**Product: six-axis collaborative robot arm with a tray gripper, on its own pedestal**

**Who and why**
- Packing firms move filled card trays between two pallet bays by hand. They want one machine that works beside people.
- 2,000 a year, mid-priced. Cost matters, but safety comes first.

**Performance**
- Payload 10 kg at the tool face, gripper included. Reach 1,300 mm.
- Base and shoulder at least 100°/s, other joints at least 150°/s.
- Repeatability ±0.2 mm.
- Bare arm: every joint makes a full turn each way. The elbow needs only 140° each way.
- With gripper: serves bays on opposite sides, by way of the front.
- Arm alone at most 32 kg, for a two-person lift.

**Trays**
- Open corrugated card, 352 x 255 x 130 mm, up to 7 kg filled. The 4 mm end walls are folded double.
- They stand touching in each layer. Goods stay 35 mm below the rim.
- Grip at least three times the tray's weight, kept if an air line bursts.
- Tipped up to 15° in transit.

**Safety**
- If supply fails, a standing joint may sag 1° at most.
- No single electronic fault may keep the holding devices from engaging.
- Joints can be freed by hand for service.

**Supply and surroundings**
- 48 V DC and a serial bus from a separate control box, about 350 W on average. Air at 6 bar.
- IP54, 0 to 50 °C.

**Must fit**
- Tool face: ISO 9409-1-50-4-M6, with an M8 eight-pin connector.
- Arm's foot: four M8 on Ø170, two Ø8 pins.
- Bay frames: 40 mm profile, slot 8, 920 mm apart, lower rails centred 110 mm above the floor.
- Pedestal at most 680 mm square, arm's foot 250 to 350 mm above a concrete floor that takes anchors.

---

## What the farthest tray asks of each joint

At full stretch the payload alone puts 10 × 9.81 × 1.3 = 128 N m on the shoulder, and 10 × 9.81 × 0.688 = 67 N m on the elbow. With the arm's own weight, and the gripper counted on top of the 10 kg as reserve, I estimate 265 and 125 N m.

At the wrist, a tray tipped 15° has its centre 0.189 m from wrist 1's axis, so the payload asks 10 × 9.81 × 0.189 = 19 N m.

The links are 612 and 572.3 mm, and the last wrist axis lies 115.7 mm further out. Together they give 1,300 mm.

## Choices that shape the arm

| Question | Chosen | Rejected, and why |
|---|---|---|
| Joint sizes | Three | Large ones throughout: each wrist joint gains 3.56 kg of gear and motor. Three at about 1.2 m add 126 N m, and the shoulder then needs 391 |
| Gear | Strain wave, 101:1 | Planetary: one arc minute of backlash moves the tool 0.38 mm at full reach |
| Wires | Through hollow joints | Outside: they block full turns. Slip rings: wearing contacts for endless turning that nobody asked for |
| Holding | Spring-raised pin in a star | Friction brake: on linings of the same size, its coil must overcome about 340 N to hold the shoulder. The pin's spring gives 1.6 N |
| Tray grip | Outward, inside the end walls | Outside clamps: no room between touching trays |
| Air | Outside hose | Inside: two 4 mm hoses would fill the 8.9 mm passage that the wires need |

## Motor and gear against the load

Each joint stacks a gear with its own crossed roller bearing, a frameless motor, a brake, a drive board and two encoders. Joint torque is motor torque × 101 × 0.7, or the gear's limit for its mean load where that is less.

| Joint | Motor, lasting | Joint, lasting | Asked | Joint, peak |
|---|---|---|---|---|
| Base, shoulder | 4 N m | 280 N m | 265 at the shoulder | 330 |
| Elbow | 1.8 N m | 127 N m | 125 | 150 |
| Wrists | 0.42 N m | 30 N m | 19 from the payload | 56 |

At 120 and 180°/s the motors turn at 2,020 and 3,030 rpm, inside their ratings of 2,100 and 3,100. Little is left for acceleration at full stretch, so the controller slows the ramps there.

The wave generator must run true in its gear. Stator bore and bearing seat are therefore held within 0.03 mm of the gear's seat and pocket.

With 4 mΩ transistors a large bridge loses about 3 × 19² × 0.004 = 4.3 W by conduction. On the large and medium boards a gap pad and an aluminium angle lead this heat into the end shield.

## Full turns with wires inside

A tube fixed to the output runs back through the motor shaft. It carries the output encoder's ring and shields the wires from the spinning shaft. The wires lie in a PTFE liner and form a loose loop beyond each full-turn joint, tied on both sides.

The air hose runs outside, so full turns belong to the bare arm. With the gripper piped, software limits the base to 270°, which covers both bays by way of the front.

## Holding when the supply dies

When a standing joint drops, one of four star arms at 101:1 meets the pin within 90 / 101 = 0.89°. Three would allow 1.19°.

The star slips between two linings, so a hard stop loads the large gear with 458 N m at most, under its momentary 840. The large one slips from 0.3 × 436 N × (11.9 + 14.1) mm × 101 = 343 N m, above the joint's peak. Tolerance and wear may take 16% off. The remaining 288 N m is under the motor's peak and only 9% over the estimated 265, so it isn't shown to hold the arm without stronger springs.

The solenoid pulls in at 48² / 192 = 12 W and holds at 1 W. Its coil lies between two switches, each with its own controller.

## Links and couplings

The upper arm tube is Ø110 and the forearm tube Ø85, both with 3 mm walls. At the upper tube's thinned end, 330 N m gives 330,000 / 22,200 = 15 MPa. The 22 mm bonded lap sees 330,000 / (π × 52.5² × 22) = 1.7 MPa. A grooved pin clocks and earths each lap.

Eight of the nine couplings are keyhole flanges: push over the started bolts, twist, and tighten from outside. The upper arm's root has plain screws. Twelve M6 at 10 kN hold 12 × 10,000 × 0.15 × 0.064 = 1,150 N m of twist by friction.

## Lifting one tray out of a full layer

Two guided air cylinders press rubber pads outward beside the tray's corners. The right one pushes to its end and sets the position. The left one pulls with 141 N and keeps 5 mm of stroke.

Friction gives 2 × 141 × 0.6 = 169 N, only 2.5 times a 7 kg tray. Eight pointed pegs in the inner ply add an estimated 88 N, which makes 3.7 times. The jaws reach 26 mm below the rim. A pilot-operated check valve under the beam would keep the grip only if a line bursts on its way there, not if a short hose beyond it does. Each cylinder therefore has its own valve block, screwed over both air ports with no hose between. It shuts each line's air in until the other line has pressure. A plain fork under the beam feeds both blocks. Three times the tray's weight, 3 × 7 × 9.81 = 206 N, needs 206 / (169 + 88) = 80% of the pressure.

Each ball guide takes 141 × 0.114 = 16 N m, against 21.6 allowed. Blocked short of its end at the jaw's lower edge, the right one takes 188 × 0.127 = 23.9, so a stronger guide must be chosen.

## Standing between the bays

The pedestal is 600 mm square and 300 mm high, of the same 40 mm profile system as the bays. A welded frame would need machined faces and its own joints to them. Four 160 mm tie rails bridge the gaps.

The shoulder's peak is 330 N m. The weight resists with (85 + 10) × 9.81 × 0.26 = 242 N m, so each levelling foot has a lug for a floor anchor.

## Pieces and processes

| Pieces | Material | Process, and what it asks |
|---|---|---|
| Housings, elbow corner | A356 | Gravity cast on sand cores, as the rooms are undercut; stock on machined faces |
| Base | A356 | Gravity cast; foot and coupling milled |
| Output, arm and tool flanges, sleeves, end shields, hubs | 6061-T6 | Turned, then milled or drilled |
| Arm tubes | 6063-T6 | Extruded, sawn; laps turned or bored true |
| Motor shafts | 42CrMo4 | Turned, seats ground |
| Through-shafts | Stainless 304 | Turned from tube, seats ground |
| Brake stars, keyed washers | Spring steel | Laser cut from hardened strip |
| Brake pins | 42CrMo4 | Turned, hardened, stem ground |
| Encoder brackets, tie bars | 5052-H32 | Laser cut; brackets bent |
| Caps | PC-ABS | Injection moulded with draft |
| Cap gaskets | Foam | Die cut |
| Slide rings; flat and tube rings | PTFE; NBR | Turned; compression moulded |
| Boards | FR4 | Reflow soldered |
| Gripper beam, jaws | 6061-T6 | Laser cut, drilled; beam's grooves milled |
| Gripper fingers | 6063-T6 | Extruded angle, sawn, drilled |
| Pedestal plate | S235 | Laser cut, drilled, zinc plated |
| Legs, rails | 6063-T6 | Sawn profile, cores tapped |

Gears, motors, bearings, encoders, solenoids, cylinders, check valves, air fork, connectors and levelling feet are bought.

## Building and service

Each joint is built on the bench: stator, shaft and end shield; gear and output; brake; board; encoders. The arm then grows from the base outward. Wires pass through as each coupling is made, plugs and earth lugs follow, and caps go on last. Both encoder hubs come off, so a board can be changed without opening the gear. Wire contacts come out of their housings when a joint is changed. The clamp cylinders stay under pressure when the air is off, so their valve blocks must be bought with vent buttons, to be pressed before work on the gripper, with no tray in it.

## Check against the brief

- **Payload and reach:** 1,300 mm met. Holding isn't shown: by estimate the shoulder has 15 N m to spare and the elbow only 2. The links must be weighed and lasting torque measured at 50 °C; if the elbow falls short, it needs a stronger motor.
- **Speed:** met, 120 and 180°/s against 100 and 150, with slower ramps at full stretch.
- **Repeatability:** to be tested.
- **Turning range:** met for the bare arm; elbow 160° each way. On the pedestal the upper arm meets the plate before the shoulder's turn is full. No foot height allowed would clear the 612 mm link, so the buyer must say whether a full turn off the pedestal is enough; that is open. Piped, the base has 270°, and the wrist can still tip a tray by 15°.
- **Arm mass:** 28.9 kg estimated; to be weighed.
- **Tray grip:** 3.7 times by estimate; peg bite to be tested. Line burst: the air is shut in at each cylinder, whichever hose bursts; how long it keeps the 80% of its pressure that the grip needs is to be tested.
- **Beside people:** not shown. Contact forces must be measured to ISO/TS 15066, and speeds set by them. The empty gripper bares pointed pegs, 4 mm proud of the pads; they need a guard, which isn't in the model yet.
- **Sag:** missed by estimate under full load. A star arm meets the pin within 0.89°, but if nothing slows the fall, the shoulder's clutch slips on to 0.89 × 343 / (343 − 265) = 3.9° or, with tolerance and wear, to 0.89 × 288 / (288 − 265) = 11°. The stars need more arms and the clutches stronger springs, both to be worked out with the drives' own braking counted in, and tested; more arms leave the pin less time to rise, so its catch at top speed must be tested too, and the clutches must still slip before a gear breaks.
- **Single-fault safety:** two independent switches; to be tested.
- **Freeing by hand:** met for service, but the cap must come off and the link be lifted off its pin.
- **350 W average, IP54, 0 to 50 °C:** to be tested.
- **Interfaces, pedestal size and height:** met. Tool face ISO 9409-1-50-4-M6 with M8 eight-pin connector; foot with four M8 on Ø170 and two Ø8 pins; 600 + 2 × 160 = 920 mm between bays, tie rails at 110 mm. Of 680 mm allowed, about 610 mm over the air-line clip, tie rails and the loose air loop apart; foot at 300 mm, within 250 to 350.
- **Cost:** not costed; needs quotes for 2,000 a year and the buyer's target price before release.

The weakest spot is the large brake star. An estimated 800 N blow stresses its arms to about 1,450 MPa, close to the yield of hardened strip. Impact tests must settle it. If the star breaks, the arm can fall on someone, so the arms' outline or steel must first change until the stress lies well below yield; more arms, or stiffer ones, also raise the blow. The model that follows still has the old stars, clutch springs and ball guides, and it can't be released until all are changed and the pegs have their guard. The wires' twisting life also needs a test.

design.py (build123d, millimetres) builds the pieces and their assembly, and ends with product, the parts list, where each made piece names the folder of its shop programs. Its other words: bodies: what moves as one, the first standing still; joins: how the copies of a body hold; joints: a tree, each at 0 in the pose drawn; stops: copies that meet at the end of a range; couples: gears, screws, belts and cables; followers: pushed along until they touch; springs: their two ends; order: each copy with the way it comes from, and how far; show: about six seconds of the product at work; stands: false if it is held, hung or bolted down; mounted: what a wall, door or bench holds; yearly: how many are made in a year; spec: the ratings, loads, sizes and flows of such a product; drives: what moves each axis; tools: tool points with their payload; harnesses: wires and cables with their ends, holds and runs, cut to length; tolerances: datums, sizes and fits that matter, by piece. Part 1 of 4:

FILE: design.py
"""Six-axis collaborative arm (10 kg, 1300 mm) with its tray gripper, hose and pedestal."""
import math
from collections import defaultdict
from dataclasses import dataclass
from functools import cache

from build123d import *


# ---------------------------------------------------------------- links and pose
UPPER_ARM, FOREARM = 612, 572.3
BASE_TURN = 98.5  # shoulder port, from +x
ARM_LEAN = 20.5  # upper arm, back from upright
FOREARM_RISE = 9
GRIPPER_TURN = -50  # beam, from +x
ELBOW_LIMIT = 160  # each way from straight, where the arm meets itself
RATIO = 101  # 202 teeth on the output, 200 held
VOLTS = 48

# ---------------------------------------------------------------- threads and fits
PITCH = {2: 0.4, 2.5: 0.45, 3: 0.5, 4: 0.7, 5: 0.8, 6: 1, 8: 1.25, 12: 1.75, 16: 1.5, 18: 0.75}
TAP_DRILL = {2: 1.6, 2.5: 2.05, 3: 2.5, 4: 3.3, 5: 4.2, 6: 5, 8: 6.8, 16: 14.5, 18: 17.25}
CLEARANCE = {2: 2.4, 3: 3.4, 4: 4.5, 5: 5.5, 6: 6.6, 8: 9}
CAP_HEAD = {2: (3.8, 1.5), 3: (5.5, 2.5), 4: (7, 3), 5: (8.5, 4), 6: (10, 5), 8: (13, 6)}  # ISO 4762: across, key
HEX_HEAD = {3: (5.5, 2, 6, 0.5), 4: (7, 2.8, 8, 0.8), 6: (10, 4, 11, 1.6)}  # ISO 10644: flats, height, and the captive washer's diameter and thickness
RUN_OUT = 2.5  # pitches drilled past a thread
SLIP, BOND, EPOXY, PRESS, BEARING_FIT = 0.02, 0.03, 0.06, 0.015, 0.005  # on the shaft's radius
LEAD_IN = 0.5
STOCK = 1.5  # on the machined faces of castings


# ---------------------------------------------------------------- joint modules
@dataclass(frozen=True)
class Size:
    """One joint size. z runs from the output face to the cap, and the side port looks along +x."""
    name: str
    r: float  # barrel
    wall: float
    port_r: float
    port_x: float
    port_z: float
    blend: float  # between barrel and port
    skirt: float  # lower end of the barrel
    rim_z: float  # slanted rim, on the axis
    slant: float
    crown: float  # top of the cap, on the axis
    cap_screws: tuple  # angle from the port, standoff length
    bolt: int  # coupling: thread, length, count, circle
    bolt_length: int
    bolts: int
    bolt_r: float
    keyhole: float
    twist: float  # degrees from keyhole to stop
    flange: float
    spigot_r: float
    port_ring: float  # depth of the tapped ring
    frame: int  # strain wave gear
    gear_z: float
    gear_r: float
    gear_length: float
    brim: float
    teeth_r: float
    spline_r: float
    spline: float
    screw: int  # gear screws: thread, length, circles
    screw_length: int
    brim_screw_r: float
    output_screw_r: float
    bulkhead: float
    stator_r: float
    yoke: float  # iron behind the slots
    air_gap_r: float
    stack: float
    end_turns: float
    rotor_bore_r: float
    bearing: str
    journal_r: float
    bearing_r: float
    post_r: float  # circle of the board's posts and the brake pin
    board_r: float
    key_angle: float  # where a key passes between the plugs to the encoders' set screws

    @property
    def seat(self):
        """The face that the flexspline's brim is screwed to."""
        return self.gear_z + self.gear_length

    @property
    def floor(self):
        return self.seat + 1 + self.bulkhead

    @property
    def drum(self):
        """Top of the ring that takes the gear screws."""
        return self.seat + self.screw + 5

    @property
    def stack_z(self):
        return self.floor + 1 + self.end_turns

    @property
    def winding_r(self):
        return self.stator_r - self.yoke - 0.1

    @property
    def deck(self):
        """The face that carries the end shield."""
        return self.stack_z + self.stack + self.end_turns + 1

    @property
    def shield_spigot(self):
        return self.end_turns + 0.5

    @property
    def race_z(self):
        return self.gear_z + self.spline + 1.5

    @property
    def o_ring_r(self):
        return self.brim_screw_r - self.screw / 2 - 2.25

    @property
    def output_ring_r(self):
        return self.teeth_r + 1.5

    @property
    def bolt_depth(self):
        return self.port_ring + RUN_OUT * PITCH[self.bolt]

    @property
    def screw_depth(self):
        return self.drum - self.seat + 1 + RUN_OUT * PITCH[self.screw]


LARGE = Size("Large", r=75, wall=4.5, port_r=74, port_x=86.7, port_z=89.3, blend=11, skirt=11, rim_z=143, slant=17, crown=174,
             cap_screws=((30, 12), (90, 25), (150, 40), (210, 40), (270, 25), (330, 12)),
             bolt=6, bolt_length=16, bolts=12, bolt_r=64, keyhole=12.5, twist=10, flange=5, spigot_r=57.5, port_ring=11,
             frame=32, gear_z=10, gear_r=71, gear_length=42, brim=3.6, teeth_r=41, spline_r=55, spline=14,
             screw=5, screw_length=35, brim_screw_r=66, output_screw_r=50,
             bulkhead=5, stator_r=47, yoke=3.9, air_gap_r=32.5, stack=32, end_turns=5.5, rotor_bore_r=15,
             bearing="6805", journal_r=12.5, bearing_r=18.5, post_r=54, board_r=61, key_angle=160)
MEDIUM = Size("Medium", r=58, wall=4, port_r=56, port_x=68, port_z=65.2, blend=9, skirt=8, rim_z=106, slant=17, crown=132,
              cap_screws=((45, 12), (180, 40), (315, 12)),
              bolt=4, bolt_length=12, bolts=10, bolt_r=49, keyhole=9, twist=12, flange=3.5, spigot_r=44.5, port_ring=9,
              frame=25, gear_z=7, gear_r=55, gear_length=34, brim=3.3, teeth_r=32, spline_r=42.5, spline=11,
              screw=4, screw_length=30, brim_screw_r=51, output_screw_r=38.5,
              bulkhead=4, stator_r=38, yoke=2.9, air_gap_r=26.5, stack=21, end_turns=4.5, rotor_bore_r=13,
              bearing="6804", journal_r=10, bearing_r=16, post_r=43, board_r=51, key_angle=160)
SMALL = Size("Small", r=45, wall=4, port_r=44, port_x=54, port_z=61.7, blend=8.5, skirt=7, rim_z=91, slant=22, crown=118,
             cap_screws=((45, 12), (180, 40), (315, 12)),
             bolt=3, bolt_length=10, bolts=8, bolt_r=38, keyhole=7, twist=14, flange=3, spigot_r=33.5, port_ring=8,
             frame=17, gear_z=6, gear_r=40, gear_length=26.5, brim=3, teeth_r=22, spline_r=30, spline=6.5,
             screw=3, screw_length=25, brim_screw_r=37, output_screw_r=27,
             bulkhead=3.5, stator_r=25, yoke=2.9, air_gap_r=17.5, stack=14, end_turns=4, rotor_bore_r=13,
             bearing="6804", journal_r=10, bearing_r=16, post_r=30, board_r=39.5, key_angle=228)

# Couplings
SPIGOT, SPIGOT_WALL, SPIGOT_PLAY = 6, 2, 0.07
RING_STEP, RING_SLIT = 1.5, 1  # the slide ring's rebate, and the cut that lets it open
FLAT_RING, RING_LIP, RING_STRETCH = 2.5, 0.25, 0.75  # thickness, how far the skirt presses its lip in, and its radius under size
RING_GROOVE = (1.4, 0.35)  # between the flat ring's two ribs: width, depth
ALIGN_DEPTH, ALIGN_SPOT, ALIGN_NOTCH = 4, 6.5, 3.2  # radial screw: behind the port face, its spot face, its notch
ALIGN_LENGTH = {LARGE: 20, MEDIUM: 12, SMALL: 12}
ALIGN_SINK = {LARGE: 0.5, MEDIUM: 1.5, SMALL: 0.5}
ALIGN_WASHER = (3.2, 6, 0.4)  # toothed, so that it earths the coupling: bore, outside, thickness
WEB, OUTPUT_HUB_R = 10, 10  # output flange under the gear, and its hub for the through-shaft
BRIM_SCREWS, OUTPUT_SCREWS = 12, 16
# Motor
STATOR_TUBE, RIB, BOSS_R, PIN_BOSS_R = 3.5, 4, 4, 5.5
BORE_LEAD_IN = 1  # on stator bore and bearing seat
POST_ANGLES, PIN_ANGLE = (60, 120, 240, 300), 145
# On the free wave spring the end shield stands 3 high. Its spigot is then in the bore, and its screws catch with 4 of their 7 and draw it down
SHIELD_ANGLES, DECK_THREAD = (90, 210, 330), 8
LEAD_SLOT, LEAD_NOTCH = 12, 1  # for the phase leads, in stator tube, shield and board; the shield's is centred so far outside the stator
BEARING_WIDTH, BEARING_SUNK, PRELOAD_GAP = 7, 3, 2.5  # front bearing starts below the gear's seat
PRELOAD, PRELOAD_FREE = {"6805": 280, "6804": 160}, 5.5  # N; a gap 0.3 too wide takes a tenth off, which still beats the wave generator's thrust
WAVES, WAVE_STRIP = 4, 0.9
NOSE_R, CAM_SEAT_R, TAIL_R, HUB_SEAT_R, SHAFT_BORE_R = 8.5, 9, 9, 8.25, 7
CLUTCH_R, CLUTCH_Z, TAIL_FLAT = 9.95, 6.8, 8  # the brake's seat, from so far above the deck; its flat keys both washers and takes the encoder hub's set screw
SEAL_R, SEAL_WIDTH = 12.5, 4
THROUGH_R, THROUGH_WALL, STEADY_R, STEADY, STEADY_FIT = 6, 1, 9, 4, 0.008  # a 6701 bearing steadies the through-shaft's free end
THROUGH_BODY_R, THROUGH_FLAT = 6.5, 5.7  # pressed into the output flange up to its shoulder; a flat for the magnet hub
LINER, LINER_PLAY, LINER_OUT = 0.5, 0.05, 1  # PTFE keeps the wires off the through-shaft's bore, and stands out of its lower end
SLOTS, POLES = 12, 10
TORQUE_CONSTANT = {LARGE: 0.21, MEDIUM: 0.15, SMALL: 0.095}  # N m per A rms; at top speed the EMF's crest is 36, 39 and 25 V between two leads
# Brake, board and encoders: heights above the deck, alike in all sizes
SHIELD, SHIELD_LIP = 3, 1.2
# The star slips between two linings, which are bonded to keyed washers; the lower washer lies on the bearing's inner ring
WASHER, LINING, STAR = 1.2, 0.5, 1.5
THRUST_WASHER_R, LOCK_WASHER_R, LININGS = 13.5, 19, {"Lower brake lining": (10.2, 13.5), "Upper brake lining": (12, 16)}
STAR_Z = BEARING_WIDTH + WASHER + LINING
DISC_SPRING_Z = STAR_Z + STAR + LINING + WASHER
# Few and slender arms: at top speed the pin has 3.6 ms or more to rise between two, and they spring, so that the blow stays near 800 N
STAR_ARMS = {LARGE: (4, 10), MEDIUM: (4, 8), SMALL: (4, 5)}  # count, width at the hub
STAR_HUB_R, STAR_TIP, STAR_FILLET, STAR_GAP = 16, 2.2, 3.5, 4.3
# The nut is tightened on a shoulder, with the disc springs on the flat top of their curve: 0.1 of tolerance and 0.15 of wear take 16% off at most.
# At a friction of 0.3 to 0.4 the joints slip at 343 to 458, 172 to 229 and 64 to 85 N m: over their peak torques, and under the gears' momentary 840, 370 and 143
DISC_SPRING = {LARGE: (4, 36.6, 0.5, 1.3, 109), MEDIUM: (2, 36.6, 0.5, 1.3, 109), SMALL: (1, 31.7, 0.4, 1.1, 81)}  # nested, outside, thickness, free height, N each
DISC_SPRING_BORE, DISC_SPRING_CONE = 20.4, 0.2  # the cone as fitted
NUT, NUT_R, NUT_FLATS, NUT_PILOT, THREAD_RELIEF = 3.7, 12, 22, 0.3, (8.45, 1.2)  # the pilot centres the top spring; the relief's radius and width
PIN_R, PIN_DEPTH, PIN_HOLE, PIN_STROKE, PIN_COLLAR_R, PIN_COLLAR = 3, 21, 22, 2.5, 6.5, 2  # risen, it is still guided over three diameters
PIN_CLEAR = 0.7  # of the released collar under the star
PIN_POCKET_R, PIN_POCKET, PIN_SPRING, PIN_WIRE, PIN_SPRING_FREE = 2, 24, 3.6, 0.3, 44  # the spring stands in the stem: 1.6 N down, 1.4 N up, 1 mm in 3.6 ms
PIN_SPRING_ENDS = (-PIN_HOLE - 0.7, PIN_POCKET - PIN_DEPTH)  # in the point of the drilled hole, and in the stem
LOWER_POST, BOARD, UPPER_POST, BRACKET, STUD, LOWER_STUD, STANDOFF_FLATS = 12, 1.6, 6, 2.5, 6, 8, 5.5
BOARD_Z = SHIELD + LOWER_POST
BRACKET_Z = BOARD_Z + BOARD + UPPER_POST
READER_Z = BRACKET_Z + BRACKET
THREAD_END, SHAFT_END, THROUGH_END = 18.3, 23, 34.5
HUB_Z, DISC_Z, HUB_TOP, MAGNET_Z, MAGNET, MOUTH_Z = 18.4, READER_Z + 1.2, 28, 29, 2, 36.5
SET_SCREW, HUB_SCREW_Z, MAGNET_SCREW_Z = (2.5, 3), 20.7, 32.8  # both hubs come off, so that the board can be changed
HUB_R, HUB_SLEEVE_R, HUB_LIP_R, HUB_SLOTS, DISC_R, MAGNET_SEAT_R, BOARD_HOLE_R = 11, 12, 7.25, 6, 20, 9, 13
READER_SCREWS = ((-6, 25), (6, 25))  # a sleeve on the shaft centres the bracket, and each reader is set on its scale with the kit's gauge
SOLENOID_R, SOLENOID = 6.5, 17.5
# Supply and bus on the shaft's side (J1, J3) and on the port's (J2, J4), the motor and the two encoders
PLUGS = {LARGE: {"J1": (-48, -12.5), "J2": (44, 20), "J3": (-46, -0.5), "J4": (31, 15), "J5": (0, -47), "J6": (-46.5, 7.3), "J7": (-41, -25)},
         MEDIUM: {"J1": (-39, -10), "J2": (41.5, 14), "J3": (-37, -0.5), "J4": (31.5, 15), "J5": (0, -36), "J6": (-37.5, 7.3), "J7": (-37, -19.5)},
         SMALL: {"J1": (-28, -10), "J2": (30.5, 12.3), "J3": (-26, -0.5), "J4": (22.8, 15), "J5": (0, -33.7), "J6": (-26.5, 7.3), "J7": (-26, -19.5)}}
MEGA_FIT_PEGS = ((-6.17, -2.33), (6.17, -2.33))  # of the large board's supply sockets, Molex 76829
# The large and medium boards' transistors lie on a gap pad and an angle, which reaches over the star and leads their heat into the end shield
HEAT_BRIDGE, HEAT_FOOT, HEAT_SHELF, HEAT_SHELF_Z, HEAT_WINDOW, HEAT_SCREW_X, HEAT_SCREW_Z = 35, 8, 19, 12.2, (21, 7), 7, 10
PAD, PAD_GAP, PAD_WIDE = 1, 0.8, 11
# The wires are tied on both sides of each joint: to a bar beside the shaft's mouth, and to a tab of the bracket at the port
TIE_POST, TIE_BAR, TIE_HOLES, TAB, TAB_Y, TAB_TIE_Z, TAB_TOP = 12, 9, (-6, 2), 6, 3, 32, 36
EARTH_LUG = 0.8  # under each of the bar's screws
# Caps
CAP_WALL, CAP_EDGE, CAP_BEAD, CAP_SCREW_IN, CAP_RECESS, RECESS_R = 2.2, 5, 2.5, 9, 6, 3.6
CAP_PANEL, CAP_PANEL_WIDE, CAP_PANEL_TOP = 0.6, 36, 8  # raised on the tall side of the wrists' caps, up to so far above the rim's middle
GASKET, GASKET_GAP = 2, 1.3  # closed-cell foam, squeezed by a third

# ---------------------------------------------------------------- arm structure
FOOT_R, FOOT, BASE_HEIGHT, LUG, LUG_R = 95, 9, 38, 16, 9
FOOT_BOLT_R, FOOT_HOLE, FOOT_PIN = 85, 8.5, 8
INLET_Z, INLET_X, INLET_ANGLE, INLET_SPOT = 23, 72, 90, 23  # the base's connector
UPPER_TUBE_R, FORE_TUBE_R = 55, 42.5
TUBE_WALL, TUBE_SKIM, LAP = 3, 0.5, 22  # bonded laps are bored true
LAP_PIN, LAP_PIN_LENGTH = 3, 8  # a grooved pin in bare holes clocks each lap and earths across its glue
UPPER_PIN_ANGLE, FORE_PIN_ANGLE = 0, 270  # about their tubes, from the cap's side
ARM_FLANGE, ARM_COLLAR, SLEEVE_COLLAR = 6, 12, 4
CORNER_R, CORNER_WALL, CORNER_PORT_R, CORNER_X, CORNER_Z = MEDIUM.r, 4, 47, 66, 62.6
CORNER_BLEND, CORNER_RIM = 7, 101  # it takes the medium joint's cap
SEAM_RINGS = {"Upper arm ring": (LARGE.port_r, 1.5, 6), "Forearm ring": (FORE_TUBE_R, 4, 6)}  # seal the tubes' roots: radius that each grips, thickness, width
# ISO 9409-1-50-4-M6
TOOL_BODY, TOOL_LENGTH, TOOL_SPIGOT_R, TOOL_RECESS_R, TOOL_RECESS, TOOL_BOLT_R, TOOL_PIN = 24, 30.5, 31.5, 15.75, 6, 25, 6
TOOL_THREAD, TOOL_HOLE_EDGE, TOOL_SOCKET_Z, TOOL_SOCKET_SPOT = 8, 0.4, -12, 10.5
TOOL_SEAM, TOOL_SEAM_DEEP = (-19.5, -18.5), 0.4
TOOL_PLUGS, TOOL_TIE_X = {"J1": (-7, -14), "J2": (-13, 9.5), "J3": (8, 0)}, -15  # supply, bus, tool socket, and the tie before them
TOOL_PINS = (("AI2", "white"), ("AI3", "brown"), ("DI1", "green"), ("DI0", "yellow"), ("TOOL_24V", "grey"), ("DO1", "pink"), ("DO0", "blue"), ("GND", "red"))
TOOL_PLUG_BEND, TOOL_PLUG_ARM = 18, 18  # the gripper's angled plug
TOOL_LEDGE, TOOL_BOARD_R, TOOL_SCREW_R, TOOL_BOARD_THREAD = 16.5, 32.5, 28, 5.5

# ---------------------------------------------------------------- gripper: x along the beam, z = 0 on the tool face
ADAPTER = 4
BEAM_LENGTH, BEAM_WIDE, BEAM_END, BEAM = 334, 100, 40, 10
BEAM_SEAT, BEAM_SEAT_PLAY = 1.5, 0.06  # a groove across the beam squares each cylinder
BEAM_PIN = 5  # a blind hole, which shuts the tool pin in
LINE_SCREW_X, LINE_THREAD = 40, 11  # the air lines' P-clip, on the beam's edge
LEAD_TIE, LEAD_TIE_HOLE, LEAD_TIE_OUT = (90, 33), 5.5, 8  # a hole for the tie of each switch's lead, which lies so far out, on the beam's edge
CLAMP_X = 148  # middle of each cylinder
CYLINDER = (30, 32, 52)
CYLINDER_BORE, CYLINDER_ROD, CYLINDER_PLATE, STROKE = 20, 10, 6, 10  # at 6 bar it pushes 188 N and pulls 141 N
CLAMP_RESERVE = 5  # stroke that the pulling clamp has left when it grips: 3 for a long tray, 2 for what beam and jaws give
CYLINDER_SCREWS, PLATE_SCREWS, AIR_PORTS, FITTING = (-9, 9), (-17, -35), (-8, 8), (4.5, 10)
CYLINDER_HOLES, SWITCH, SWITCH_Z = ((-6, -22), (4, -38)), (20, 4, 4), -10  # side mounting holes in front; the reed switch behind
GUIDE, GUIDE_RAIL, GUIDE_SCREWS, GUIDE_THREAD = (42, 12), (15, 12), (-10, -30), 7  # ball guide: its block's length and height, its rail's width and height
FORK, FORK_AT, FORK_PORTS, FORK_SCREWS = (24, 28, 18), (52, 28), (-6, 6), ((-7, 9), (7, 9))  # under the beam
VALVE, VALVE_FITTING, VALVE_SCREWS = (20, 30, 11), 3, (-7, 7)  # over each cylinder's air ports: height, length, thickness
FINGER, FINGER_WIDE, FINGER_DROP, FINGER_FOOT, FINGER_REACH = 6, 36, 69, 11, 48
JAW_POST, JAW_POSTS, JAW_SPACER, JAW_THREAD = 12.5, (-12, 12), (2.15, 6), 14
PILOT_HOLE, PILOT, PILOT_DEEP = 6, 2, 2.5  # the spacers' ends sit as dowels in finger and jaw
JAW_LENGTH, JAW_HIGH, JAW_BAR, JAW = 240, 72, 50, 8
JAW_TAPER = 8  # below the tray's rim, to lead into a tray that stands aside
JAW_LEG = (76, 94)  # inner edge of a leg, at the bar and at its end
JAW_PAD, JAW_PAD_TOP, JAW_PAD_SQUEEZE = 2, -46, 0.2  # rubber on each leg, from the tray's rim down
PEG_YS, PEG_Z, PEG_R, PEG, PEG_POINT, PEG_SHANK, PEG_COLLAR = (95, 106), -60, 1.5, 6, 2.4, 4, (2.5, 1)  # they prick the wall's inner ply
TRAY, TRAY_WALL, TRAY_RIM = (352, 255, 130), 4, -140
TRAY_END, TRAY_SEAM, TRAY_SLOT = 2 * TRAY_WALL, 1, (3, 35, 8)  # the end walls are folded double; near the corners the fold is cut open
JAW_X = TRAY[0] / 2 - TRAY_END + JAW_PAD_SQUEEZE - JAW_PAD - JAW / 2
TRAY_LOCK, TRAY_LOCK_IN, TRAY_LOCK_Z = (16, 7), 18, 35  # slots of its folded corners: size, from the end, above the bottom

# ---------------------------------------------------------------- hose
HOSE_R, HOSE_OFF, CLIP_WIDE = 14, 52, 30  # its middle stands this far off the tube
CUFF_NECK, CUFF_FIT = 10, 0.1
STRAP, STRAP_WIDE, STRAP_SLOTS, SADDLE_WALL, SADDLE_THREAD = 0.8, 12, 30, 2.5, 7
FORE_HOLDERS = (160, 472)  # from the elbow
HOSE_ANGLE, HOSE_REACH, HOSE_BRACKET, HOSE_END = -60, 100, 3, 20  # its start, behind the upper arm's flange

# ---------------------------------------------------------------- pedestal: 40 mm profile, slot 8
TABLE, TABLE_TOP, PLATE, FOOT_HEIGHT = 600, 300, 12, 45
GRID, SLOT, SLOT_LIP, SLOT_WIDE, SLOT_DEEP = 40, 8.2, 4.5, 20, 12.2
LEG = TABLE_TOP - PLATE - FOOT_HEIGHT
RAIL = TABLE - 4 * GRID
RAIL_LEVELS = (110, TABLE_TOP - PLATE - GRID / 2)
TIE, TIE_Y = 160, 195  # rails to the pallet bays
CORNER_CORE = TABLE / 2 - GRID / 2
FOOT_PLATE = 12
FEED_SCREW_X = -200  # the air lines' P-clip, on the plate's rear edge
KEY_HOLE, COUNTERSINK, PLATE_THREAD, RAIL_THREAD, PLATE_PIN_HOLE = 7.5, 18, 15, 19, 7.98

# ---------------------------------------------------------------- levelling foot and P-clip, as sold
LEVELLER_M = 12  # thread diameter, M
LEVELLER_STUD = 40  # length of thread above the hexagon
LEVELLER_D = 45  # base diameter
LEVELLER_H = 25  # height from the floor to the hexagon's top
LEVELLER_RIM = 6  # height of the base's rim and of its lug
LEVELLER_AF = 14  # hexagon for the spanner, across flats
LEVELLER_HEX = 5  # height of the hexagon
LEVELLER_BALL = 15  # ball diameter
LEVELLER_LUG, LEVELLER_ANCHOR, LEVELLER_HOLE = 30, 55, 11  # the lug's width, from the stud to the floor anchor, and the anchor's hole
P_CLIP_D = 8  # diameter of the cable or bundle that it holds
P_CLIP_W = 10  # width of the band
P_CLIP_T = 1.2  # thickness of the band
P_CLIP_BEND = 1  # inner radius of the upper leg's bend
P_CLIP_HOLE = 4.4  # screw hole
P_CLIP_HX = 12.0  # from the cable's axis to the screw
P_CLIP_END = 17.0  # from the cable's axis to the legs' end

UP, DOWN = (Align.CENTER, Align.CENTER, Align.MIN), (Align.CENTER, Align.CENTER, Align.MAX)


# ================================================================ features
def polar(r, angle):
    return r * math.cos(math.radians(angle)), r * math.sin(math.radians(angle))


def circle_of(r, count, start=None):
    """Evenly spaced points, half a pitch off +x unless a start is given."""
    return [polar(r, (180 / count if start is None else start) + k * 360 / count) for k in range(count)]


def chamfered(profile):
    """A closed profile's points; a third number chamfers that corner."""
    points = []
    for before, corner, after in zip(profile[-1:] + profile, profile, profile[1:] + profile[:1]):
        if len(corner) == 2:
            points.append(corner)
            continue
        for other in (before, after):
            share = corner[2] / math.dist(corner[:2], other[:2])
            points.append((corner[0] + share * (other[0] - corner[0]), corner[1] + share * (other[1] - corner[1])))
    return points


def half_section(profile):
    with BuildSketch(Plane.XZ) as section:
        with BuildLine():
            Polyline(chamfered(profile), close=True)
        make_face()
    return section.sketch


def rounded_outline(points, plane=Plane.XY):
    """A closed outline; a third number rounds that corner."""
    with BuildSketch(plane) as outline:
        with BuildLine():
            Polyline([p[:2] for p in points], close=True)
        make_face()
        for x, y, radius in (p for p in points if len(p) == 3):
            fillet(outline.vertices().sort_by_distance((x, y, 0))[0], radius)
    return outline.sketch


def turned(profile, mode=Mode.ADD):
    revolve(half_section(profile), Axis.Z, mode=mode)


def band(inner, outer, low, high):
    return [(inner, low), (outer, low), (outer, high), (inner, high)]


def drilled(d, depth):
    Cylinder(d / 2, depth, align=DOWN, mode=Mode.SUBTRACT)


def tapped(d, depth):
    drilled(d, depth)
    drilled(TAP_DRILL[d], depth + RUN_OUT * PITCH[d])


def spot_faced(d, height):
    Cylinder(d / 2, height, align=UP, mode=Mode.SUBTRACT)


def slanted(z, slant):
    """A plane through the axis at z that rises toward +x."""
    c, s = polar(1, slant)
    return Plane((0, 0, z), x_dir=(c, 0, s), z_dir=(-s, 0, c))


def port_place(x, z):
    """A side port's face: z out of the port, x toward the cap."""
    return Location(Plane((x, 0, z), x_dir=(0, 0, 1), z_dir=(1, 0, 0)))


def radial(r, z, angle=0):
    return Rot(0, 0, angle) * Pos(r, 0, z) * Rot(0, 90, 0)


def align_place(s):
    return radial(s.port_r - ALIGN_SINK[s], -ALIGN_DEPTH)


def align_clear(s):
    """The alignment screw's hole is plain so far, and tapped beyond."""
    return s.port_r - ALIGN_SINK[s] - s.spigot_r - 6


def coupling_socket(s, place):
    """The tapped half of a coupling: centring bore, ring of threads and the alignment screw's hole."""
    bore = [(0, -SPIGOT - 0.5), (s.spigot_r, -SPIGOT - 0.5), (s.spigot_r, -LEAD_IN), (s.spigot_r + 2 * LEAD_IN, LEAD_IN), (0, LEAD_IN)]
    with Locations(place):
        add(make_ring(bore), mode=Mode.SUBTRACT)
        with Locations(circle_of(s.bolt_r, s.bolts)):
            tapped(s.bolt, s.bolt_depth)
        with Locations(align_place(s)):
            spot_faced(ALIGN_SPOT, 6)
            drilled(CLEARANCE[3], align_clear(s))
            drilled(3, s.port_r - s.spigot_r + 1)


def alignment_notch(s):
    with BuildSketch(Plane.XY.offset(2 - ALIGN_DEPTH)) as notch:
        SlotCenterPoint((s.spigot_r, 0), (s.spigot_r - 4, 0), ALIGN_NOTCH)
    extrude(notch.sketch, SPIGOT, dir=(0, 0, -1), mode=Mode.SUBTRACT)


def coupling_keyholes(s):
    """The other half: keyholes that pass the bolt heads, and the alignment screw's notch."""
    with BuildSketch() as keyholes:
        for k in range(s.bolts):
            angle = (k + 0.5) * 360 / s.bolts
            SlotArc(Edge.make_three_point_arc(*(polar(s.bolt_r, angle + s.twist * t) for t in (0, 0.5, 1))), CLEARANCE[s.bolt])
            with Locations(polar(s.bolt_r, angle + s.twist)):
                Circle(s.keyhole / 2)
    extrude(keyholes.sketch, s.flange, dir=(0, 0, 1), mode=Mode.SUBTRACT)
    alignment_notch(s)


def coupling_rim(s):
    """Spigot and flange of the keyhole half, from the spigot's end to the flange's back."""
    return [(s.spigot_r - SPIGOT_PLAY, -SPIGOT, LEAD_IN), (s.spigot_r - SPIGOT_PLAY, 0), (s.port_r, 0), (s.port_r, s.flange - RING_STEP),
            (s.port_r - RING_STEP, s.flange - RING_STEP), (s.port_r - RING_STEP, s.flange)]


def lap_pin_hole(*places):
    with Locations(*places):
        drilled(LAP_PIN, LAP_PIN_LENGTH)


def make_ring(profile):
    with BuildPart() as ring:
        turned(profile)
    return ring.part


# ================================================================ housings and caps
@cache
def tee(r, port_r, port_x, port_z, blend):
    """Barrel and side port with their blend, longer than the casting at all three ends."""
    with BuildPart() as body:
        with Locations((0, 0, port_z)):
            Cylinder(r, 2 * port_z + 40, rotation=(0, 0, 180))
        with BuildSketch(Plane(port_place(0, port_z))):
            Circle(port_r)
        extrude(amount=port_x + 20)
        fillet([e for e in body.edges() if e.geom_type not in (GeomType.LINE, GeomType.CIRCLE)], blend)
    return body.part


def housing_skin(s):
    with BuildPart() as skin:
        add(tee(s.r, s.port_r, s.port_x, s.port_z, s.blend))
        split(bisect_by=Plane.XY.offset(s.skirt), keep=Keep.TOP)
        split(bisect_by=Plane.YZ.offset(s.port_x), keep=Keep.BOTTOM)
        split(bisect_by=slanted(s.rim_z, s.slant), keep=Keep.BOTTOM)
    return skin.part


def dome(r, crown, lean):
    """Centre and radius of a cap's crown, whose highest point lies lean x r toward the port."""
    radius = 16 * r
    return Vector(lean * r, 0, crown - math.sqrt(radius ** 2 - (lean * r) ** 2)), radius


def cap_seats(s):
    """Each cap screw: angle, x, y, height of its seat, and length of the standoff under it."""
    centre, radius = dome(s.r, s.crown, 0.9)
    places = [(angle, *polar(s.r - CAP_SCREW_IN, angle), length) for angle, length in s.cap_screws]
    return [(angle, x, y, round(centre.Z + math.sqrt(radius ** 2 - (x - centre.X) ** 2 - y ** 2)) - CAP_RECESS, length) for angle, x, y, length in places]


def cap_bosses(s):
    return [(x, y, seat - CAP_WALL - length) for _, x, y, seat, length in cap_seats(s)]


def deck_holes(s):
    """For the board's posts and the end shield's screws."""
    return [polar(s.post_r, angle) for angle in sorted(POST_ANGLES + SHIELD_ANGLES)]


@cache
def housing_core(s):
    """The cored room of a housing: gear pocket, motor room round the stator tube, and port. Its ribs are"""
    inner, tube, ring = s.r - s.wall, s.stator_r + STATOR_TUBE, s.o_ring_r - 2
    top, hub = 2 * s.port_z + 20, s.seat - BEARING_SUNK - PRELOAD_GAP - 3
    moat = [(ring, s.drum, 1), (ring - 0.5, s.floor, 2), (tube + 0.6, s.floor, 3)] if ring - tube > 8 else [(tube + 0.4, s.drum, 2)]
    with BuildPart() as port:
        with Locations(port_place(0, s.port_z)):
            Cylinder(s.port_r - s.wall - 0.2, s.port_x - s.port_ring, align=UP)
        split(bisect_by=Plane.XY.offset(s.drum + 3), keep=Keep.TOP)
        with Locations(port_place(0, s.port_z)):
            Cylinder(s.spigot_r - STOCK, s.port_x + 20, align=UP)
        turned([(0, 0), (s.r, 0), (s.r, s.drum + 1, 1), (inner - 3, s.drum + 1), (inner - 3, top), (0, top)], Mode.SUBTRACT)
    with BuildPart() as bosses:
        for (angle, _), (_, _, height) in zip(s.cap_screws, cap_bosses(s)):
            with BuildSketch(Plane.XY.offset(height + 1)):
                SlotCenterPoint(polar(s.r - CAP_SCREW_IN / 2, angle), polar(s.r, angle), 2 * BOSS_R)
            extrude(amount=s.floor - height - 1)
        with Locations(port_place(0, s.port_z)):
            Cylinder(s.spigot_r - STOCK - 1, s.port_x, align=UP, mode=Mode.SUBTRACT)
        with Locations((s.r / 2, 0, s.port_z)):
            Box(s.r, 2 * s.spigot_r - 2 * STOCK - 4, s.port_z, align=DOWN, mode=Mode.SUBTRACT)
    with BuildPart() as core:
        revolve(rounded_outline([
            (0, -20), (s.gear_r - STOCK, -20), (s.gear_r - STOCK, s.seat - STOCK, 1), (ring + 1, s.seat - STOCK), (ring - 1.5, s.seat + 1),
            (s.bearing_r + 3.5, s.seat + 1, 2), (s.bearing_r + 3, hub, 1), (s.bearing_r - 2 - STOCK, hub), (s.bearing_r - 2 - STOCK, s.floor),
            (s.stator_r - 1.9, s.floor, 1.5), (s.stator_r - 1.2, s.deck + STOCK), (tube, s.deck + STOCK), *moat[::-1],
            (inner, s.drum, 1.5), (inner, top), (0, top)], Plane.XZ), Axis.Z)
        add(port.part)
        add(bosses.part, mode=Mode.SUBTRACT)
        with BuildSketch(Plane.XY.offset(s.floor - 1)):
            for angle in (*POST_ANGLES, PIN_ANGLE):
                with Locations(polar((s.stator_r + 1 + s.r) / 2, angle)):
                    Rectangle(s.r - s.stator_r - 1, RIB, rotation=angle)
        extrude(amount=s.deck - s.floor, mode=Mode.SUBTRACT)
        with BuildSketch(Plane.XY.offset(s.floor - 1)):
            with Locations(deck_holes(s)):
                Circle(BOSS_R + 0.5)
            with Locations(polar(s.post_r, PIN_ANGLE)):
                Circle(PIN_BOSS_R)
        extrude(amount=s.deck + STOCK - s.floor + 1, taper=0.7, mode=Mode.SUBTRACT)
    return core.part


def make_housing(s):
    spring_seat, deck_r = s.seat - BEARING_SUNK - PRELOAD_GAP, s.stator_r + STATOR_TUBE + 0.5
    with BuildPart() as housing:
        add(housing_skin(s))
        add(housing_core(s), mode=Mode.SUBTRACT)
        # gear pocket
        turned([(s.o_ring_r - 5, 0), (s.gear_r + LEAD_IN, 0), (s.gear_r + LEAD_IN, s.skirt), (s.gear_r, s.skirt + LEAD_IN),
                (s.gear_r, s.seat), (s.o_ring_r - 5, s.seat)], Mode.SUBTRACT)
        # bearing seat, stator bore and deck
        turned([(0, 0), (s.bearing_r - 2, 0), (s.bearing_r - 2, spring_seat), (s.bearing_r, spring_seat), (s.bearing_r, s.floor - BORE_LEAD_IN),
                (s.bearing_r + 2 * BORE_LEAD_IN, s.floor + BORE_LEAD_IN), (s.bearing_r + 2 * BORE_LEAD_IN, s.stack_z), (s.stator_r, s.stack_z),
                (s.stator_r, s.deck, BORE_LEAD_IN), (deck_r, s.deck), (deck_r, s.deck + 3), (0, s.deck + 3)], Mode.SUBTRACT)
        with Locations((s.stator_r + 2, 0, s.stack_z + s.stack)):
            Box(10, LEAD_SLOT, 10, align=UP, mode=Mode.SUBTRACT)
        with Locations([(*p, s.seat) for p in circle_of(s.brim_screw_r, BRIM_SCREWS)]), Locations(Rot(180, 0, 0)):
            tapped(s.screw, s.screw_depth)
        with Locations([(*p, s.deck) for p in deck_holes(s)]):
            spot_faced(10, 3)
            tapped(3, DECK_THREAD)
        with Locations((*polar(s.post_r, PIN_ANGLE), s.deck)):
            spot_faced(2 * PIN_BOSS_R + 1, 3)
            add(make_ring([(0, -PIN_HOLE - 0.6 * PIN_R), (PIN_R, -PIN_HOLE), (PIN_R, 0), (0, 0)]), mode=Mode.SUBTRACT)
        with Locations(cap_bosses(s)):
            spot_faced(9, 2)
            tapped(3, STUD + 1)
        coupling_socket(s, port_place(s.port_x, s.port_z))
    return housing.part


def cap_body(foot, half_axes, head, head_axes, crown, seats, wall):
    """A cap as one solid, or with a wall the room in it: drafted side, domed top, round edge and a recess at each screw."""
    centre, radius = crown
    with BuildPart() as body:
        for plane, (a, b) in ((foot, half_axes), (head, head_axes)):
            with BuildSketch(plane):
                Ellipse(a - wall * a / b, b - wall)
        loft(ruled=True)
        with Locations(centre):
            Sphere(radius - wall, rotation=(90, 0, 0), mode=Mode.INTERSECT)
        fillet(body.faces().filter_by(GeomType.SPHERE).edges(), CAP_EDGE - wall)
        for angle, x, y, seat in seats:
            with BuildSketch(Plane(Pos(x, y, seat - wall) * Rot(0, 0, angle))):
                SlotCenterPoint((8, 0), (0, 0), 2 * (RECESS_R + 0.8 * wall))
            extrude(amount=15, taper=-4, mode=Mode.SUBTRACT)
    return body.part


def cap_foot(s, above=0):
    return slanted(s.rim_z + GASKET_GAP / polar(1, s.slant)[0] + above, s.slant)


def rim_axes(r, slant):
    return r / polar(1, slant)[0], r


def joint_cap_side(s, proud=0):
    """The drafted side: half axes at its foot, and plane and half axes at its head."""
    r = s.r + proud
    return rim_axes(r - 0.2, s.slant), Plane((1.3, 0, s.crown + 8)), (r - 2.9, r - 3)


def cap_panel(s):
    foot_axes, head, head_axes = joint_cap_side(s, CAP_PANEL)
    with BuildPart() as panel:
        for plane, axes in ((cap_foot(s, 1), foot_axes), (head, head_axes)):
            with BuildSketch(plane):
                Ellipse(*axes)
        loft(ruled=True)
        with BuildSketch(Plane((-s.r, 0, s.rim_z + CAP_PANEL_TOP))):
            Rectangle(s.r, CAP_PANEL_WIDE)
        with BuildSketch(Plane((-s.r, 0, s.rim_z - s.r))):
            Rectangle(s.r, CAP_PANEL_WIDE + 4)
        loft(ruled=True, mode=Mode.INTERSECT)
    return panel.part


def joint_cap_body(s, wall=0):
    with BuildPart() as body:
        add(cap_body(cap_foot(s, -1 if wall else 1), *joint_cap_side(s), dome(s.r, s.crown, 0.9), [seat[:4] for seat in cap_seats(s)], wall))
        if not wall:  # bead round the sealing edge
            with BuildSketch(cap_foot(s)):
                Ellipse(*rim_axes(s.r + 0.8, s.slant))
            extrude(amount=CAP_BEAD, dir=(0, 0, 1))
            if s is SMALL:
                add(cap_panel(s))
    return body.part


def make_cap(s):
    with BuildPart() as cap:
        add(joint_cap_body(s))
        add(joint_cap_body(s, CAP_WALL), mode=Mode.SUBTRACT)
        with Locations([seat[1:4] for seat in cap_seats(s)]):
            drilled(CLEARANCE[3], CAP_WALL + 1)
    return cap.part


def gasket_axes(s):
    return rim_axes(s.r + 0.2, s.slant), rim_axes(s.r - 3, s.slant)


def make_gasket(s):
    outer, inner = gasket_axes(s)
    with BuildPart() as gasket:
        with BuildSketch():
            Ellipse(*outer)
            Ellipse(*inner, mode=Mode.SUBTRACT)
        extrude(amount=GASKET)
    return gasket.part


# ================================================================ elbow corner
CORNER_RIM_PLANE = slanted(CORNER_RIM, MEDIUM.slant)
CORNER_FACE = Rot(0, 180, 0)  # its coupling, with the alignment screw at the back
CORNER_PIN = radial(CORNER_PORT_R, -LAP / 2, FORE_PIN_ANGLE)


def corner_bosses():
    return [(x, y, z + CORNER_RIM - MEDIUM.rim_z) for x, y, z in cap_bosses(MEDIUM)]


@cache
def corner_core():
    inner, top, ring = CORNER_R - CORNER_WALL, 2 * CORNER_Z + 20, MEDIUM.port_ring
    with BuildPart() as core:
        revolve(rounded_outline([(0, -20), (MEDIUM.spigot_r - STOCK, -20), (MEDIUM.spigot_r - STOCK, ring, 1), (inner, ring, 2.5), (inner, top), (0, top)], Plane.XZ), Axis.Z)
        with Locations(port_place(CORNER_X - LAP - 3, CORNER_Z)):  # socket of the forearm tube
            Cylinder(CORNER_PORT_R - 0.5, LAP, align=UP, mode=Mode.SUBTRACT)
        with Locations(port_place(0, CORNER_Z)):
            Cylinder(FORE_TUBE_R - 2, CORNER_X + 20, align=UP)
        for (angle, _), (x, y, z) in zip(MEDIUM.cap_screws, corner_bosses()):
            with BuildSketch(Plane(Pos(x, y, z + 1) * Rot(0, 0, angle))):
                SlotCenterPoint((8, 0), (0, 0), 2 * BOSS_R)
            extrude(amount=-14, mode=Mode.SUBTRACT)
    return core.part


def make_elbow_corner():
    with BuildPart() as corner:
        add(tee(CORNER_R, CORNER_PORT_R, CORNER_X, CORNER_Z, CORNER_BLEND))
        split(bisect_by=Plane.XY, keep=Keep.TOP)
        split(bisect_by=Plane.YZ.offset(CORNER_X), keep=Keep.BOTTOM)
        split(bisect_by=CORNER_RIM_PLANE, keep=Keep.BOTTOM)
        add(corner_core(), mode=Mode.SUBTRACT)
        with Locations(port_place(CORNER_X, CORNER_Z)):
            bore = FORE_TUBE_R - TUBE_SKIM
            add(make_ring([(0, -LAP), (bore, -LAP), (bore, -LEAD_IN), (bore + 2 * LEAD_IN, LEAD_IN), (0, LEAD_IN)]), mode=Mode.SUBTRACT)
        with Locations(corner_bosses()):
            spot_faced(9, 2)
            tapped(3, STUD + 1)
        coupling_socket(MEDIUM, CORNER_FACE)
        lap_pin_hole(port_place(CORNER_X, CORNER_Z) * CORNER_PIN)
    return corner.part


# ================================================================ base, tubes and tool flange
def base_casting(stock=0):
    r, bore = LARGE.port_r, LARGE.spigot_r - STOCK
    with BuildPart() as base:
        revolve(rounded_outline([(bore + 7, 0), (FOOT_R + 1.2, 0), (FOOT_R + 0.8, FOOT - 1, 2), (r + 1, FOOT + 1, 4), (r, BASE_HEIGHT),
                                 (bore - 0.5, BASE_HEIGHT), (bore + 0.5, BASE_HEIGHT - 20, 3), (bore + 6.5, BASE_HEIGHT - 27, 3)], Plane.XZ), Axis.Z)
        if stock:
            turned([(bore + 7.1, -stock), (FOOT_R + 1.3, -stock), (FOOT_R + 1.2, 0), (bore + 7, 0)])
            turned([(bore - 0.5, BASE_HEIGHT), (r, BASE_HEIGHT), (r - 0.1, BASE_HEIGHT + stock), (bore - 0.6, BASE_HEIGHT + stock)])
        with BuildSketch(Plane.XY.offset(2)):
            with PolarLocations(FOOT_BOLT_R - 4, 4, 45):
                SlotCenterToCenter(8, 2 * LUG_R)
        extrude(amount=LUG - 1, taper=3)
    return base.part


def make_base():
    with BuildPart() as base:
        add(base_casting())
        turned(band(FOOT_R, FOOT_R + 2, 0, FOOT), Mode.SUBTRACT)
        coupling_socket(LARGE, Pos(0, 0, BASE_HEIGHT))
        with Locations([(*p, LUG) for p in circle_of(FOOT_BOLT_R, 4)]):
            spot_faced(2 * LUG_R, 2)
            drilled(FOOT_HOLE, LUG)
        with BuildSketch():  # a hole and a slot for the two pins
            with Locations((FOOT_BOLT_R, 0)):
                Circle(FOOT_PIN / 2)
            with Locations((-FOOT_BOLT_R, 0)):
                SlotCenterToCenter(2, FOOT_PIN + 2 * SLIP)
        extrude(amount=LUG, mode=Mode.SUBTRACT)
        with Locations(radial(INLET_X, INLET_Z, INLET_ANGLE)):
            spot_faced(INLET_SPOT, 30)
            drilled(16, 20)
    return base.part


UPPER_TUBE = UPPER_ARM - LARGE.port_x - ARM_COLLAR - MEDIUM.port_x - MEDIUM.skirt - SLEEVE_COLLAR
FORE_TUBE = FOREARM - CORNER_X + LAP - SMALL.port_x - SMALL.skirt - SLEEVE_COLLAR


def lap_r(tube_r):
    return tube_r - TUBE_WALL + TUBE_SKIM


def upper_tube_profile():
    r, lap, bore, end = UPPER_TUBE_R, lap_r(UPPER_TUBE_R), UPPER_TUBE_R - TUBE_WALL, UPPER_TUBE
    return [(lap, 0, LEAD_IN), (r, 0), (r, end), (lap, end, LEAD_IN), (lap, end - LAP - 1), (bore, end - LAP - 2), (bore, LAP + 2), (lap, LAP + 1)]


def upper_tube_pins():
    return [radial(UPPER_TUBE_R, z, UPPER_PIN_ANGLE) for z in (LAP / 2, UPPER_TUBE - LAP / 2)]


def make_upper_arm_tube():
    with BuildPart() as tube:
        turned(upper_tube_profile())
        lap_pin_hole(*upper_tube_pins())
    return tube.part


def forearm_tube_profile():
    r, lap, bore, end, skim = FORE_TUBE_R, lap_r(FORE_TUBE_R), FORE_TUBE_R - TUBE_WALL, FORE_TUBE, FORE_TUBE_R - TUBE_SKIM - EPOXY
    return [(bore, 0), (skim, 0, LEAD_IN), (skim, LAP), (r, LAP + 1), (r, end), (lap, end, LEAD_IN), (lap, end - LAP - 1), (bore, end - LAP - 2)]


def forearm_tube_pins():
    return [Pos(0, 0, LAP) * CORNER_PIN, radial(FORE_TUBE_R, FORE_TUBE - LAP / 2, FORE_PIN_ANGLE)]


def make_forearm_tube():
    with BuildPart() as tube:
        turned(forearm_tube_profile())
        lap_pin_hole(*forearm_tube_pins())
    return tube.part


def arm_flange_profile():
    s, lap = LARGE, lap_r(UPPER_TUBE_R) - EPOXY
    return [(lap - 4, -SPIGOT, 1), (s.spigot_r - SPIGOT_PLAY, -SPIGOT, LEAD_IN), (s.spigot_r - SPIGOT_PLAY, 0), (s.port_r, 0), (s.port_r, ARM_FLANGE, 1),
            (UPPER_TUBE_R + 3, ARM_FLANGE), (UPPER_TUBE_R, ARM_COLLAR - 2), (UPPER_TUBE_R, ARM_COLLAR), (lap, ARM_COLLAR),
            (lap, ARM_COLLAR + LAP, 1), (lap - 4, ARM_COLLAR + LAP, 1)]


def arm_flange_pin():
    return Pos(0, 0, ARM_COLLAR) * upper_tube_pins()[0]


def make_upper_arm_flange():
    s = LARGE
    with BuildPart() as flange:
        turned(arm_flange_profile())
        with Locations([(*p, ARM_FLANGE) for p in circle_of(s.bolt_r, s.bolts)]):
            drilled(CLEARANCE[s.bolt], ARM_FLANGE)
        alignment_notch(s)
        lap_pin_hole(arm_flange_pin())
    return flange.part


def sleeve_profile(s, tube_r):
    neck, lap, collar = s.bolt_r - s.keyhole / 2 - 0.5, lap_r(tube_r) - EPOXY, s.skirt + SLEEVE_COLLAR
    return [(neck - 4, -SPIGOT, 1), *coupling_rim(s), (neck, s.flange), (neck, s.skirt), (s.r, s.skirt), (s.r, collar - 2), (tube_r, collar),
            (lap, collar), (lap, collar + LAP, 1), (lap - 3, collar + LAP, LEAD_IN), (lap - 3, collar + 6), (neck - 4, collar + 2)]


def sleeve_pin(s, tube_r):
    return radial(tube_r, s.skirt + SLEEVE_COLLAR + LAP / 2, -(UPPER_PIN_ANGLE if s is MEDIUM else FORE_PIN_ANGLE))


def make_sleeve(s, tube_r):
    """A tube's end with the keyhole half of a coupling. Its collar is as wide as a housing's skirt, for the flat ring's lip."""
    with BuildPart() as sleeve:
        turned(sleeve_profile(s, tube_r))
        coupling_keyholes(s)
        lap_pin_hole(sleeve_pin(s, tube_r))
    return sleeve.part


def slide_ring_profile(s):
    first, *rest = band(s.port_r - RING_STEP + 0.05, s.port_r - 0.3, s.flange - RING_STEP, s.skirt - 0.3)
    return [(*first, 0.3), *rest]


def make_slide_ring(s):
    with BuildPart() as ring:
        turned(slide_ring_profile(s))
        with Locations((s.port_r, 0, 0)):
            Box(8, RING_SLIT, s.skirt, align=UP, mode=Mode.SUBTRACT)
    return ring.part


def flat_ring_profile(s):
    """As moulded, smaller than the slide ring that it grips; its lip closes the gap to the skirt."""
    seat = s.port_r - 0.3
    inner, lip = seat - RING_STRETCH, min(seat + 1.1, s.r - 1) - RING_STRETCH
    low, high, tip = s.flange - RING_STEP, s.skirt - 0.7, s.skirt + RING_LIP
    (wide, deep), middle, face = RING_GROOVE, (low + high) / 2, inner + FLAT_RING - 0.05
    groove = [(face + 0.02, middle - wide / 2), (face - deep, middle), (face - 0.02, middle + wide / 2)]
    return [(inner, low), (inner + FLAT_RING, low), *groove, (inner + FLAT_RING - 0.1, high), (lip + 0.35, tip), (lip, tip), (inner, high)]


def make_flat_ring(s):
    return make_ring(flat_ring_profile(s))

def seam_ring_profile(r, thick, wide):
    """As moulded, smaller than what it grips."""
    inner = r - RING_STRETCH / 2
    return [(inner, 0), (inner + thick, 0), (inner + thick - 0.1, wide, 0.5), (inner, wide)]


def make_seam_ring(name):
    return make_ring(seam_ring_profile(*SEAM_RINGS[name]))


def tool_flange_profile():
    s = SMALL
    return [(0, TOOL_RECESS - TOOL_LENGTH), (TOOL_RECESS_R, TOOL_RECESS - TOOL_LENGTH), (TOOL_RECESS_R, -TOOL_LENGTH, LEAD_IN),
            (TOOL_SPIGOT_R, -TOOL_LENGTH, LEAD_IN), (TOOL_SPIGOT_R, -TOOL_BODY), (s.r, -TOOL_BODY, 3), (s.r, 0, 1), (s.spigot_r, 0, LEAD_IN),
            (s.spigot_r, -TOOL_LEDGE), (TOOL_SCREW_R - 3, -TOOL_LEDGE), (TOOL_SCREW_R - 3, -TOOL_LEDGE - 1.4), (0, -TOOL_LEDGE - 1.4)]


def make_tool_flange():
    s = SMALL
    with BuildPart() as flange:
        turned(tool_flange_profile())
        turned(band(s.r - TOOL_SEAM_DEEP, s.r, *TOOL_SEAM), Mode.SUBTRACT)
        coupling_socket(s, Location())
        with Locations([(*p, -TOOL_LEDGE) for p in circle_of(TOOL_SCREW_R, 2)]):
            tapped(3, TOOL_BOARD_THREAD)
        with Locations(Pos(0, 0, -TOOL_LENGTH) * Rot(180, 0, 0)):  # ISO 9409-1-50-4-M6
            with Locations(circle_of(TOOL_BOLT_R, 4)):
                tapped(6, TOOL_THREAD)
            with Locations((TOOL_BOLT_R, 0)):
                drilled(TOOL_PIN, TOOL_THREAD)
                drilled(TOOL_PIN - 0.15, TOOL_THREAD + 0.6)
            with Locations((TOOL_BOLT_R, 0), *circle_of(TOOL_BOLT_R, 4)):
                Cone(TOOL_PIN / 2, TOOL_PIN / 2 + TOOL_HOLE_EDGE, TOOL_HOLE_EDGE, align=DOWN, mode=Mode.SUBTRACT)
        with Locations(radial(s.r - 1, TOOL_SOCKET_Z)):
            spot_faced(TOOL_SOCKET_SPOT, 3)
            drilled(8, s.r - s.spigot_r - 0.5)
    return flange.part


# ================================================================ inside a joint: made pieces
def output_flange_profile(s):
    hub, web = s.spline_r + 1.7, s.gear_z - WEB
    return [(THROUGH_R, -SPIGOT, 0.2), (OUTPUT_HUB_R, -SPIGOT), (OUTPUT_HUB_R, web), (s.spigot_r - SPIGOT_WALL, web), (s.spigot_r - SPIGOT_WALL, -SPIGOT),
            *coupling_rim(s), (hub, s.flange), (hub, s.gear_z + 2.5), (s.spline_r, s.gear_z + 2.5, LEAD_IN), (s.spline_r, s.gear_z), (SEAL_R, s.gear_z, LEAD_IN),
            (SEAL_R, s.gear_z - SEAL_WIDTH), (THROUGH_R, s.gear_z - SEAL_WIDTH, 0.2)]


def make_output_flange(s):
    with BuildPart() as flange:
        turned(output_flange_profile(s))
        coupling_keyholes(s)
        with Locations([(*p, s.gear_z) for p in circle_of(s.output_screw_r, OUTPUT_SCREWS)]):
            drilled(CLEARANCE[s.screw], WEB)
    return flange.part


def nut_z(s):
    """The face of the brake nut that presses the springs, above the deck."""
    count, _, thick, *_ = DISC_SPRING[s]
    return DISC_SPRING_Z + count * thick + DISC_SPRING_CONE


def thread_relief(s):
    """From the shoulder on which the nut's pilot stops to the start of the thread."""
    stop = s.deck + nut_z(s) - NUT_PILOT
    return stop, stop + THREAD_RELIEF[1]


def shaft_seats(s):
    """The ground seats, as radius, from, to: seal track, wave generator, front bearing, rotor, rear bearing."""
    cam_top, front, journal = s.gear_z + s.spline + 4, s.seat - BEARING_SUNK, s.journal_r + BEARING_FIT
    return [(NOSE_R, s.gear_z - SEAL_WIDTH + 0.7, s.gear_z + 1), (CAM_SEAT_R + PRESS, s.gear_z + 1, cam_top), (journal, cam_top, front + BEARING_WIDTH),
            (s.rotor_bore_r - BOND, s.stack_z, s.stack_z + s.stack), (journal, s.deck, s.deck + CLUTCH_Z)]


def shaft_profile(s, stock=0):
    """The hollow motor shaft, with a shoulder behind each seat."""
    nose, cam, front, rotor, rear = [[(r + stock, low), (r + stock, high)] for r, low, high in shaft_seats(s)]
    shoulder, collar, hub, (stop, start) = s.journal_r + 1.5, s.rotor_bore_r + 1.5, HUB_SEAT_R - SLIP, thread_relief(s)
    relief = [(TAIL_R, stop)] if stock else [(THREAD_RELIEF[0], stop), (THREAD_RELIEF[0], start), (TAIL_R, start)]
    return [(SHAFT_BORE_R, nose[0][1]), (*nose[0], LEAD_IN), nose[1], (*cam[0], 0.3), cam[1], (*front[0], 0.3), front[1], (shoulder, front[1][1]),
            (shoulder, s.stack_z - 2), (collar, s.stack_z - 2), (collar, s.stack_z), rotor[0], (*rotor[1], LEAD_IN), (shoulder, rotor[1][1]),
            (shoulder, s.deck), rear[0], (*rear[1], 0.3) if s is LARGE else (rear[1][0], rear[1][1] - 0.3), (CLUTCH_R, rear[1][1]), (CLUTCH_R, stop, 0.2), *relief,
            (TAIL_R, s.deck + THREAD_END - 0.6), (hub, s.deck + THREAD_END), (hub, s.deck + SHAFT_END, 0.3), (SHAFT_BORE_R, s.deck + SHAFT_END)]


def shaft_flat(x, z):
    """On the +x side of a shaft, from that height to its end."""
    with Locations((x + 5, 0, z)):
        Box(10, 20, 20, align=UP, mode=Mode.SUBTRACT)


def make_motor_shaft(s):
    with BuildPart() as shaft:
        turned(shaft_profile(s))
        shaft_flat(TAIL_FLAT, s.deck + CLUTCH_Z)
    return shaft.part


def through_shaft_seats(s):
    """Ground: the end that is pressed into the output flange, and the one over which the steady bearing slides."""
    return [(THROUGH_R + PRESS, -SPIGOT, s.gear_z - SEAL_WIDTH), (THROUGH_R - STEADY_FIT, s.deck + SHAFT_END - 1, s.deck + THROUGH_END)]


def through_shaft_profile(s, stock=0):
    bore, ((foot, low, shoulder), (r, neck, high)) = THROUGH_R - THROUGH_WALL, through_shaft_seats(s)
    return [(bore, low, LEAD_IN), (foot + stock, low, 0.3 + stock), (foot + stock, shoulder), (THROUGH_BODY_R, shoulder), (THROUGH_BODY_R, neck), (r + stock, neck),
            (r + stock, high, 0.3 + stock), (bore, high, 0.3)]


def make_through_shaft(s):
    with BuildPart() as shaft:
        turned(through_shaft_profile(s))
        shaft_flat(THROUGH_FLAT, s.deck + MAGNET_Z + MAGNET)
    return shaft.part


def shield_profile(s):
    edge, top, spigot = s.post_r + BOSS_R, BEARING_WIDTH + SHIELD_LIP, s.shield_spigot
    return [(s.bearing_r - 2, BEARING_WIDTH), (s.bearing_r, BEARING_WIDTH), (s.bearing_r, 0, LEAD_IN), (s.stator_r - 1.8, 0), (s.stator_r - 1.8, -spigot),
            (s.stator_r - SLIP, -spigot, 0.3), (s.stator_r - SLIP, 0), (edge, 0), (edge, SHIELD), (s.bearing_r + 3, SHIELD),
            (s.bearing_r + 3, top, LEAD_IN), (s.bearing_r - 2, top)]


def boss_reliefs(s, reach):
    """Where a disc of that radius has to pass the cap's bosses."""
    return [(x, y) for x, y, _ in cap_bosses(s) if s.r - CAP_SCREW_IN - BOSS_R - 1 < reach]


def heat_bridge_place(s):
    """The inner edge of its foot, just outside the star's points."""
    return Pos(0, STAR_GAP - 1 - s.post_r, 0)


def heat_screws(place=Location()):
    return [tuple((place * Pos(x, -HEAT_FOOT / 2)).position)[:2] for x in (HEAT_SCREW_X, -HEAT_SCREW_X)]


def make_end_shield(s):
    with BuildPart() as shield:
        turned(shield_profile(s))
        with BuildSketch(Plane.XY.offset(SHIELD)):
            with Locations(deck_holes(s)):
                Circle(CLEARANCE[3] / 2)
            SlotCenterPoint(polar(s.post_r + 5, PIN_ANGLE), polar(s.post_r, PIN_ANGLE), 2 * PIN_R + 2)
            SlotCenterPoint((s.post_r + 10, 0), (s.stator_r + LEAD_NOTCH, 0), LEAD_SLOT)  # notch for the phase leads
            with Locations(boss_reliefs(s, s.r)):
                Circle(BOSS_R + 1)
            if s is not SMALL:
                with Locations(heat_screws(heat_bridge_place(s))):
                    Circle(3 / 2)
        extrude(amount=-SHIELD - s.shield_spigot, mode=Mode.SUBTRACT)
    return shield.part


def heat_bridge_outline():
    """Seen along x: the foot stands on the end shield, the shelf reaches toward the axis."""
    top = BOARD_Z - PAD_GAP
    return [(-HEAT_FOOT, SHIELD, 0.5), (0, SHIELD, 0.5), (0, HEAT_SHELF_Z, 0.5), (HEAT_SHELF, HEAT_SHELF_Z, 0.5), (HEAT_SHELF, top, 0.5), (-HEAT_FOOT, top, 0.5)]
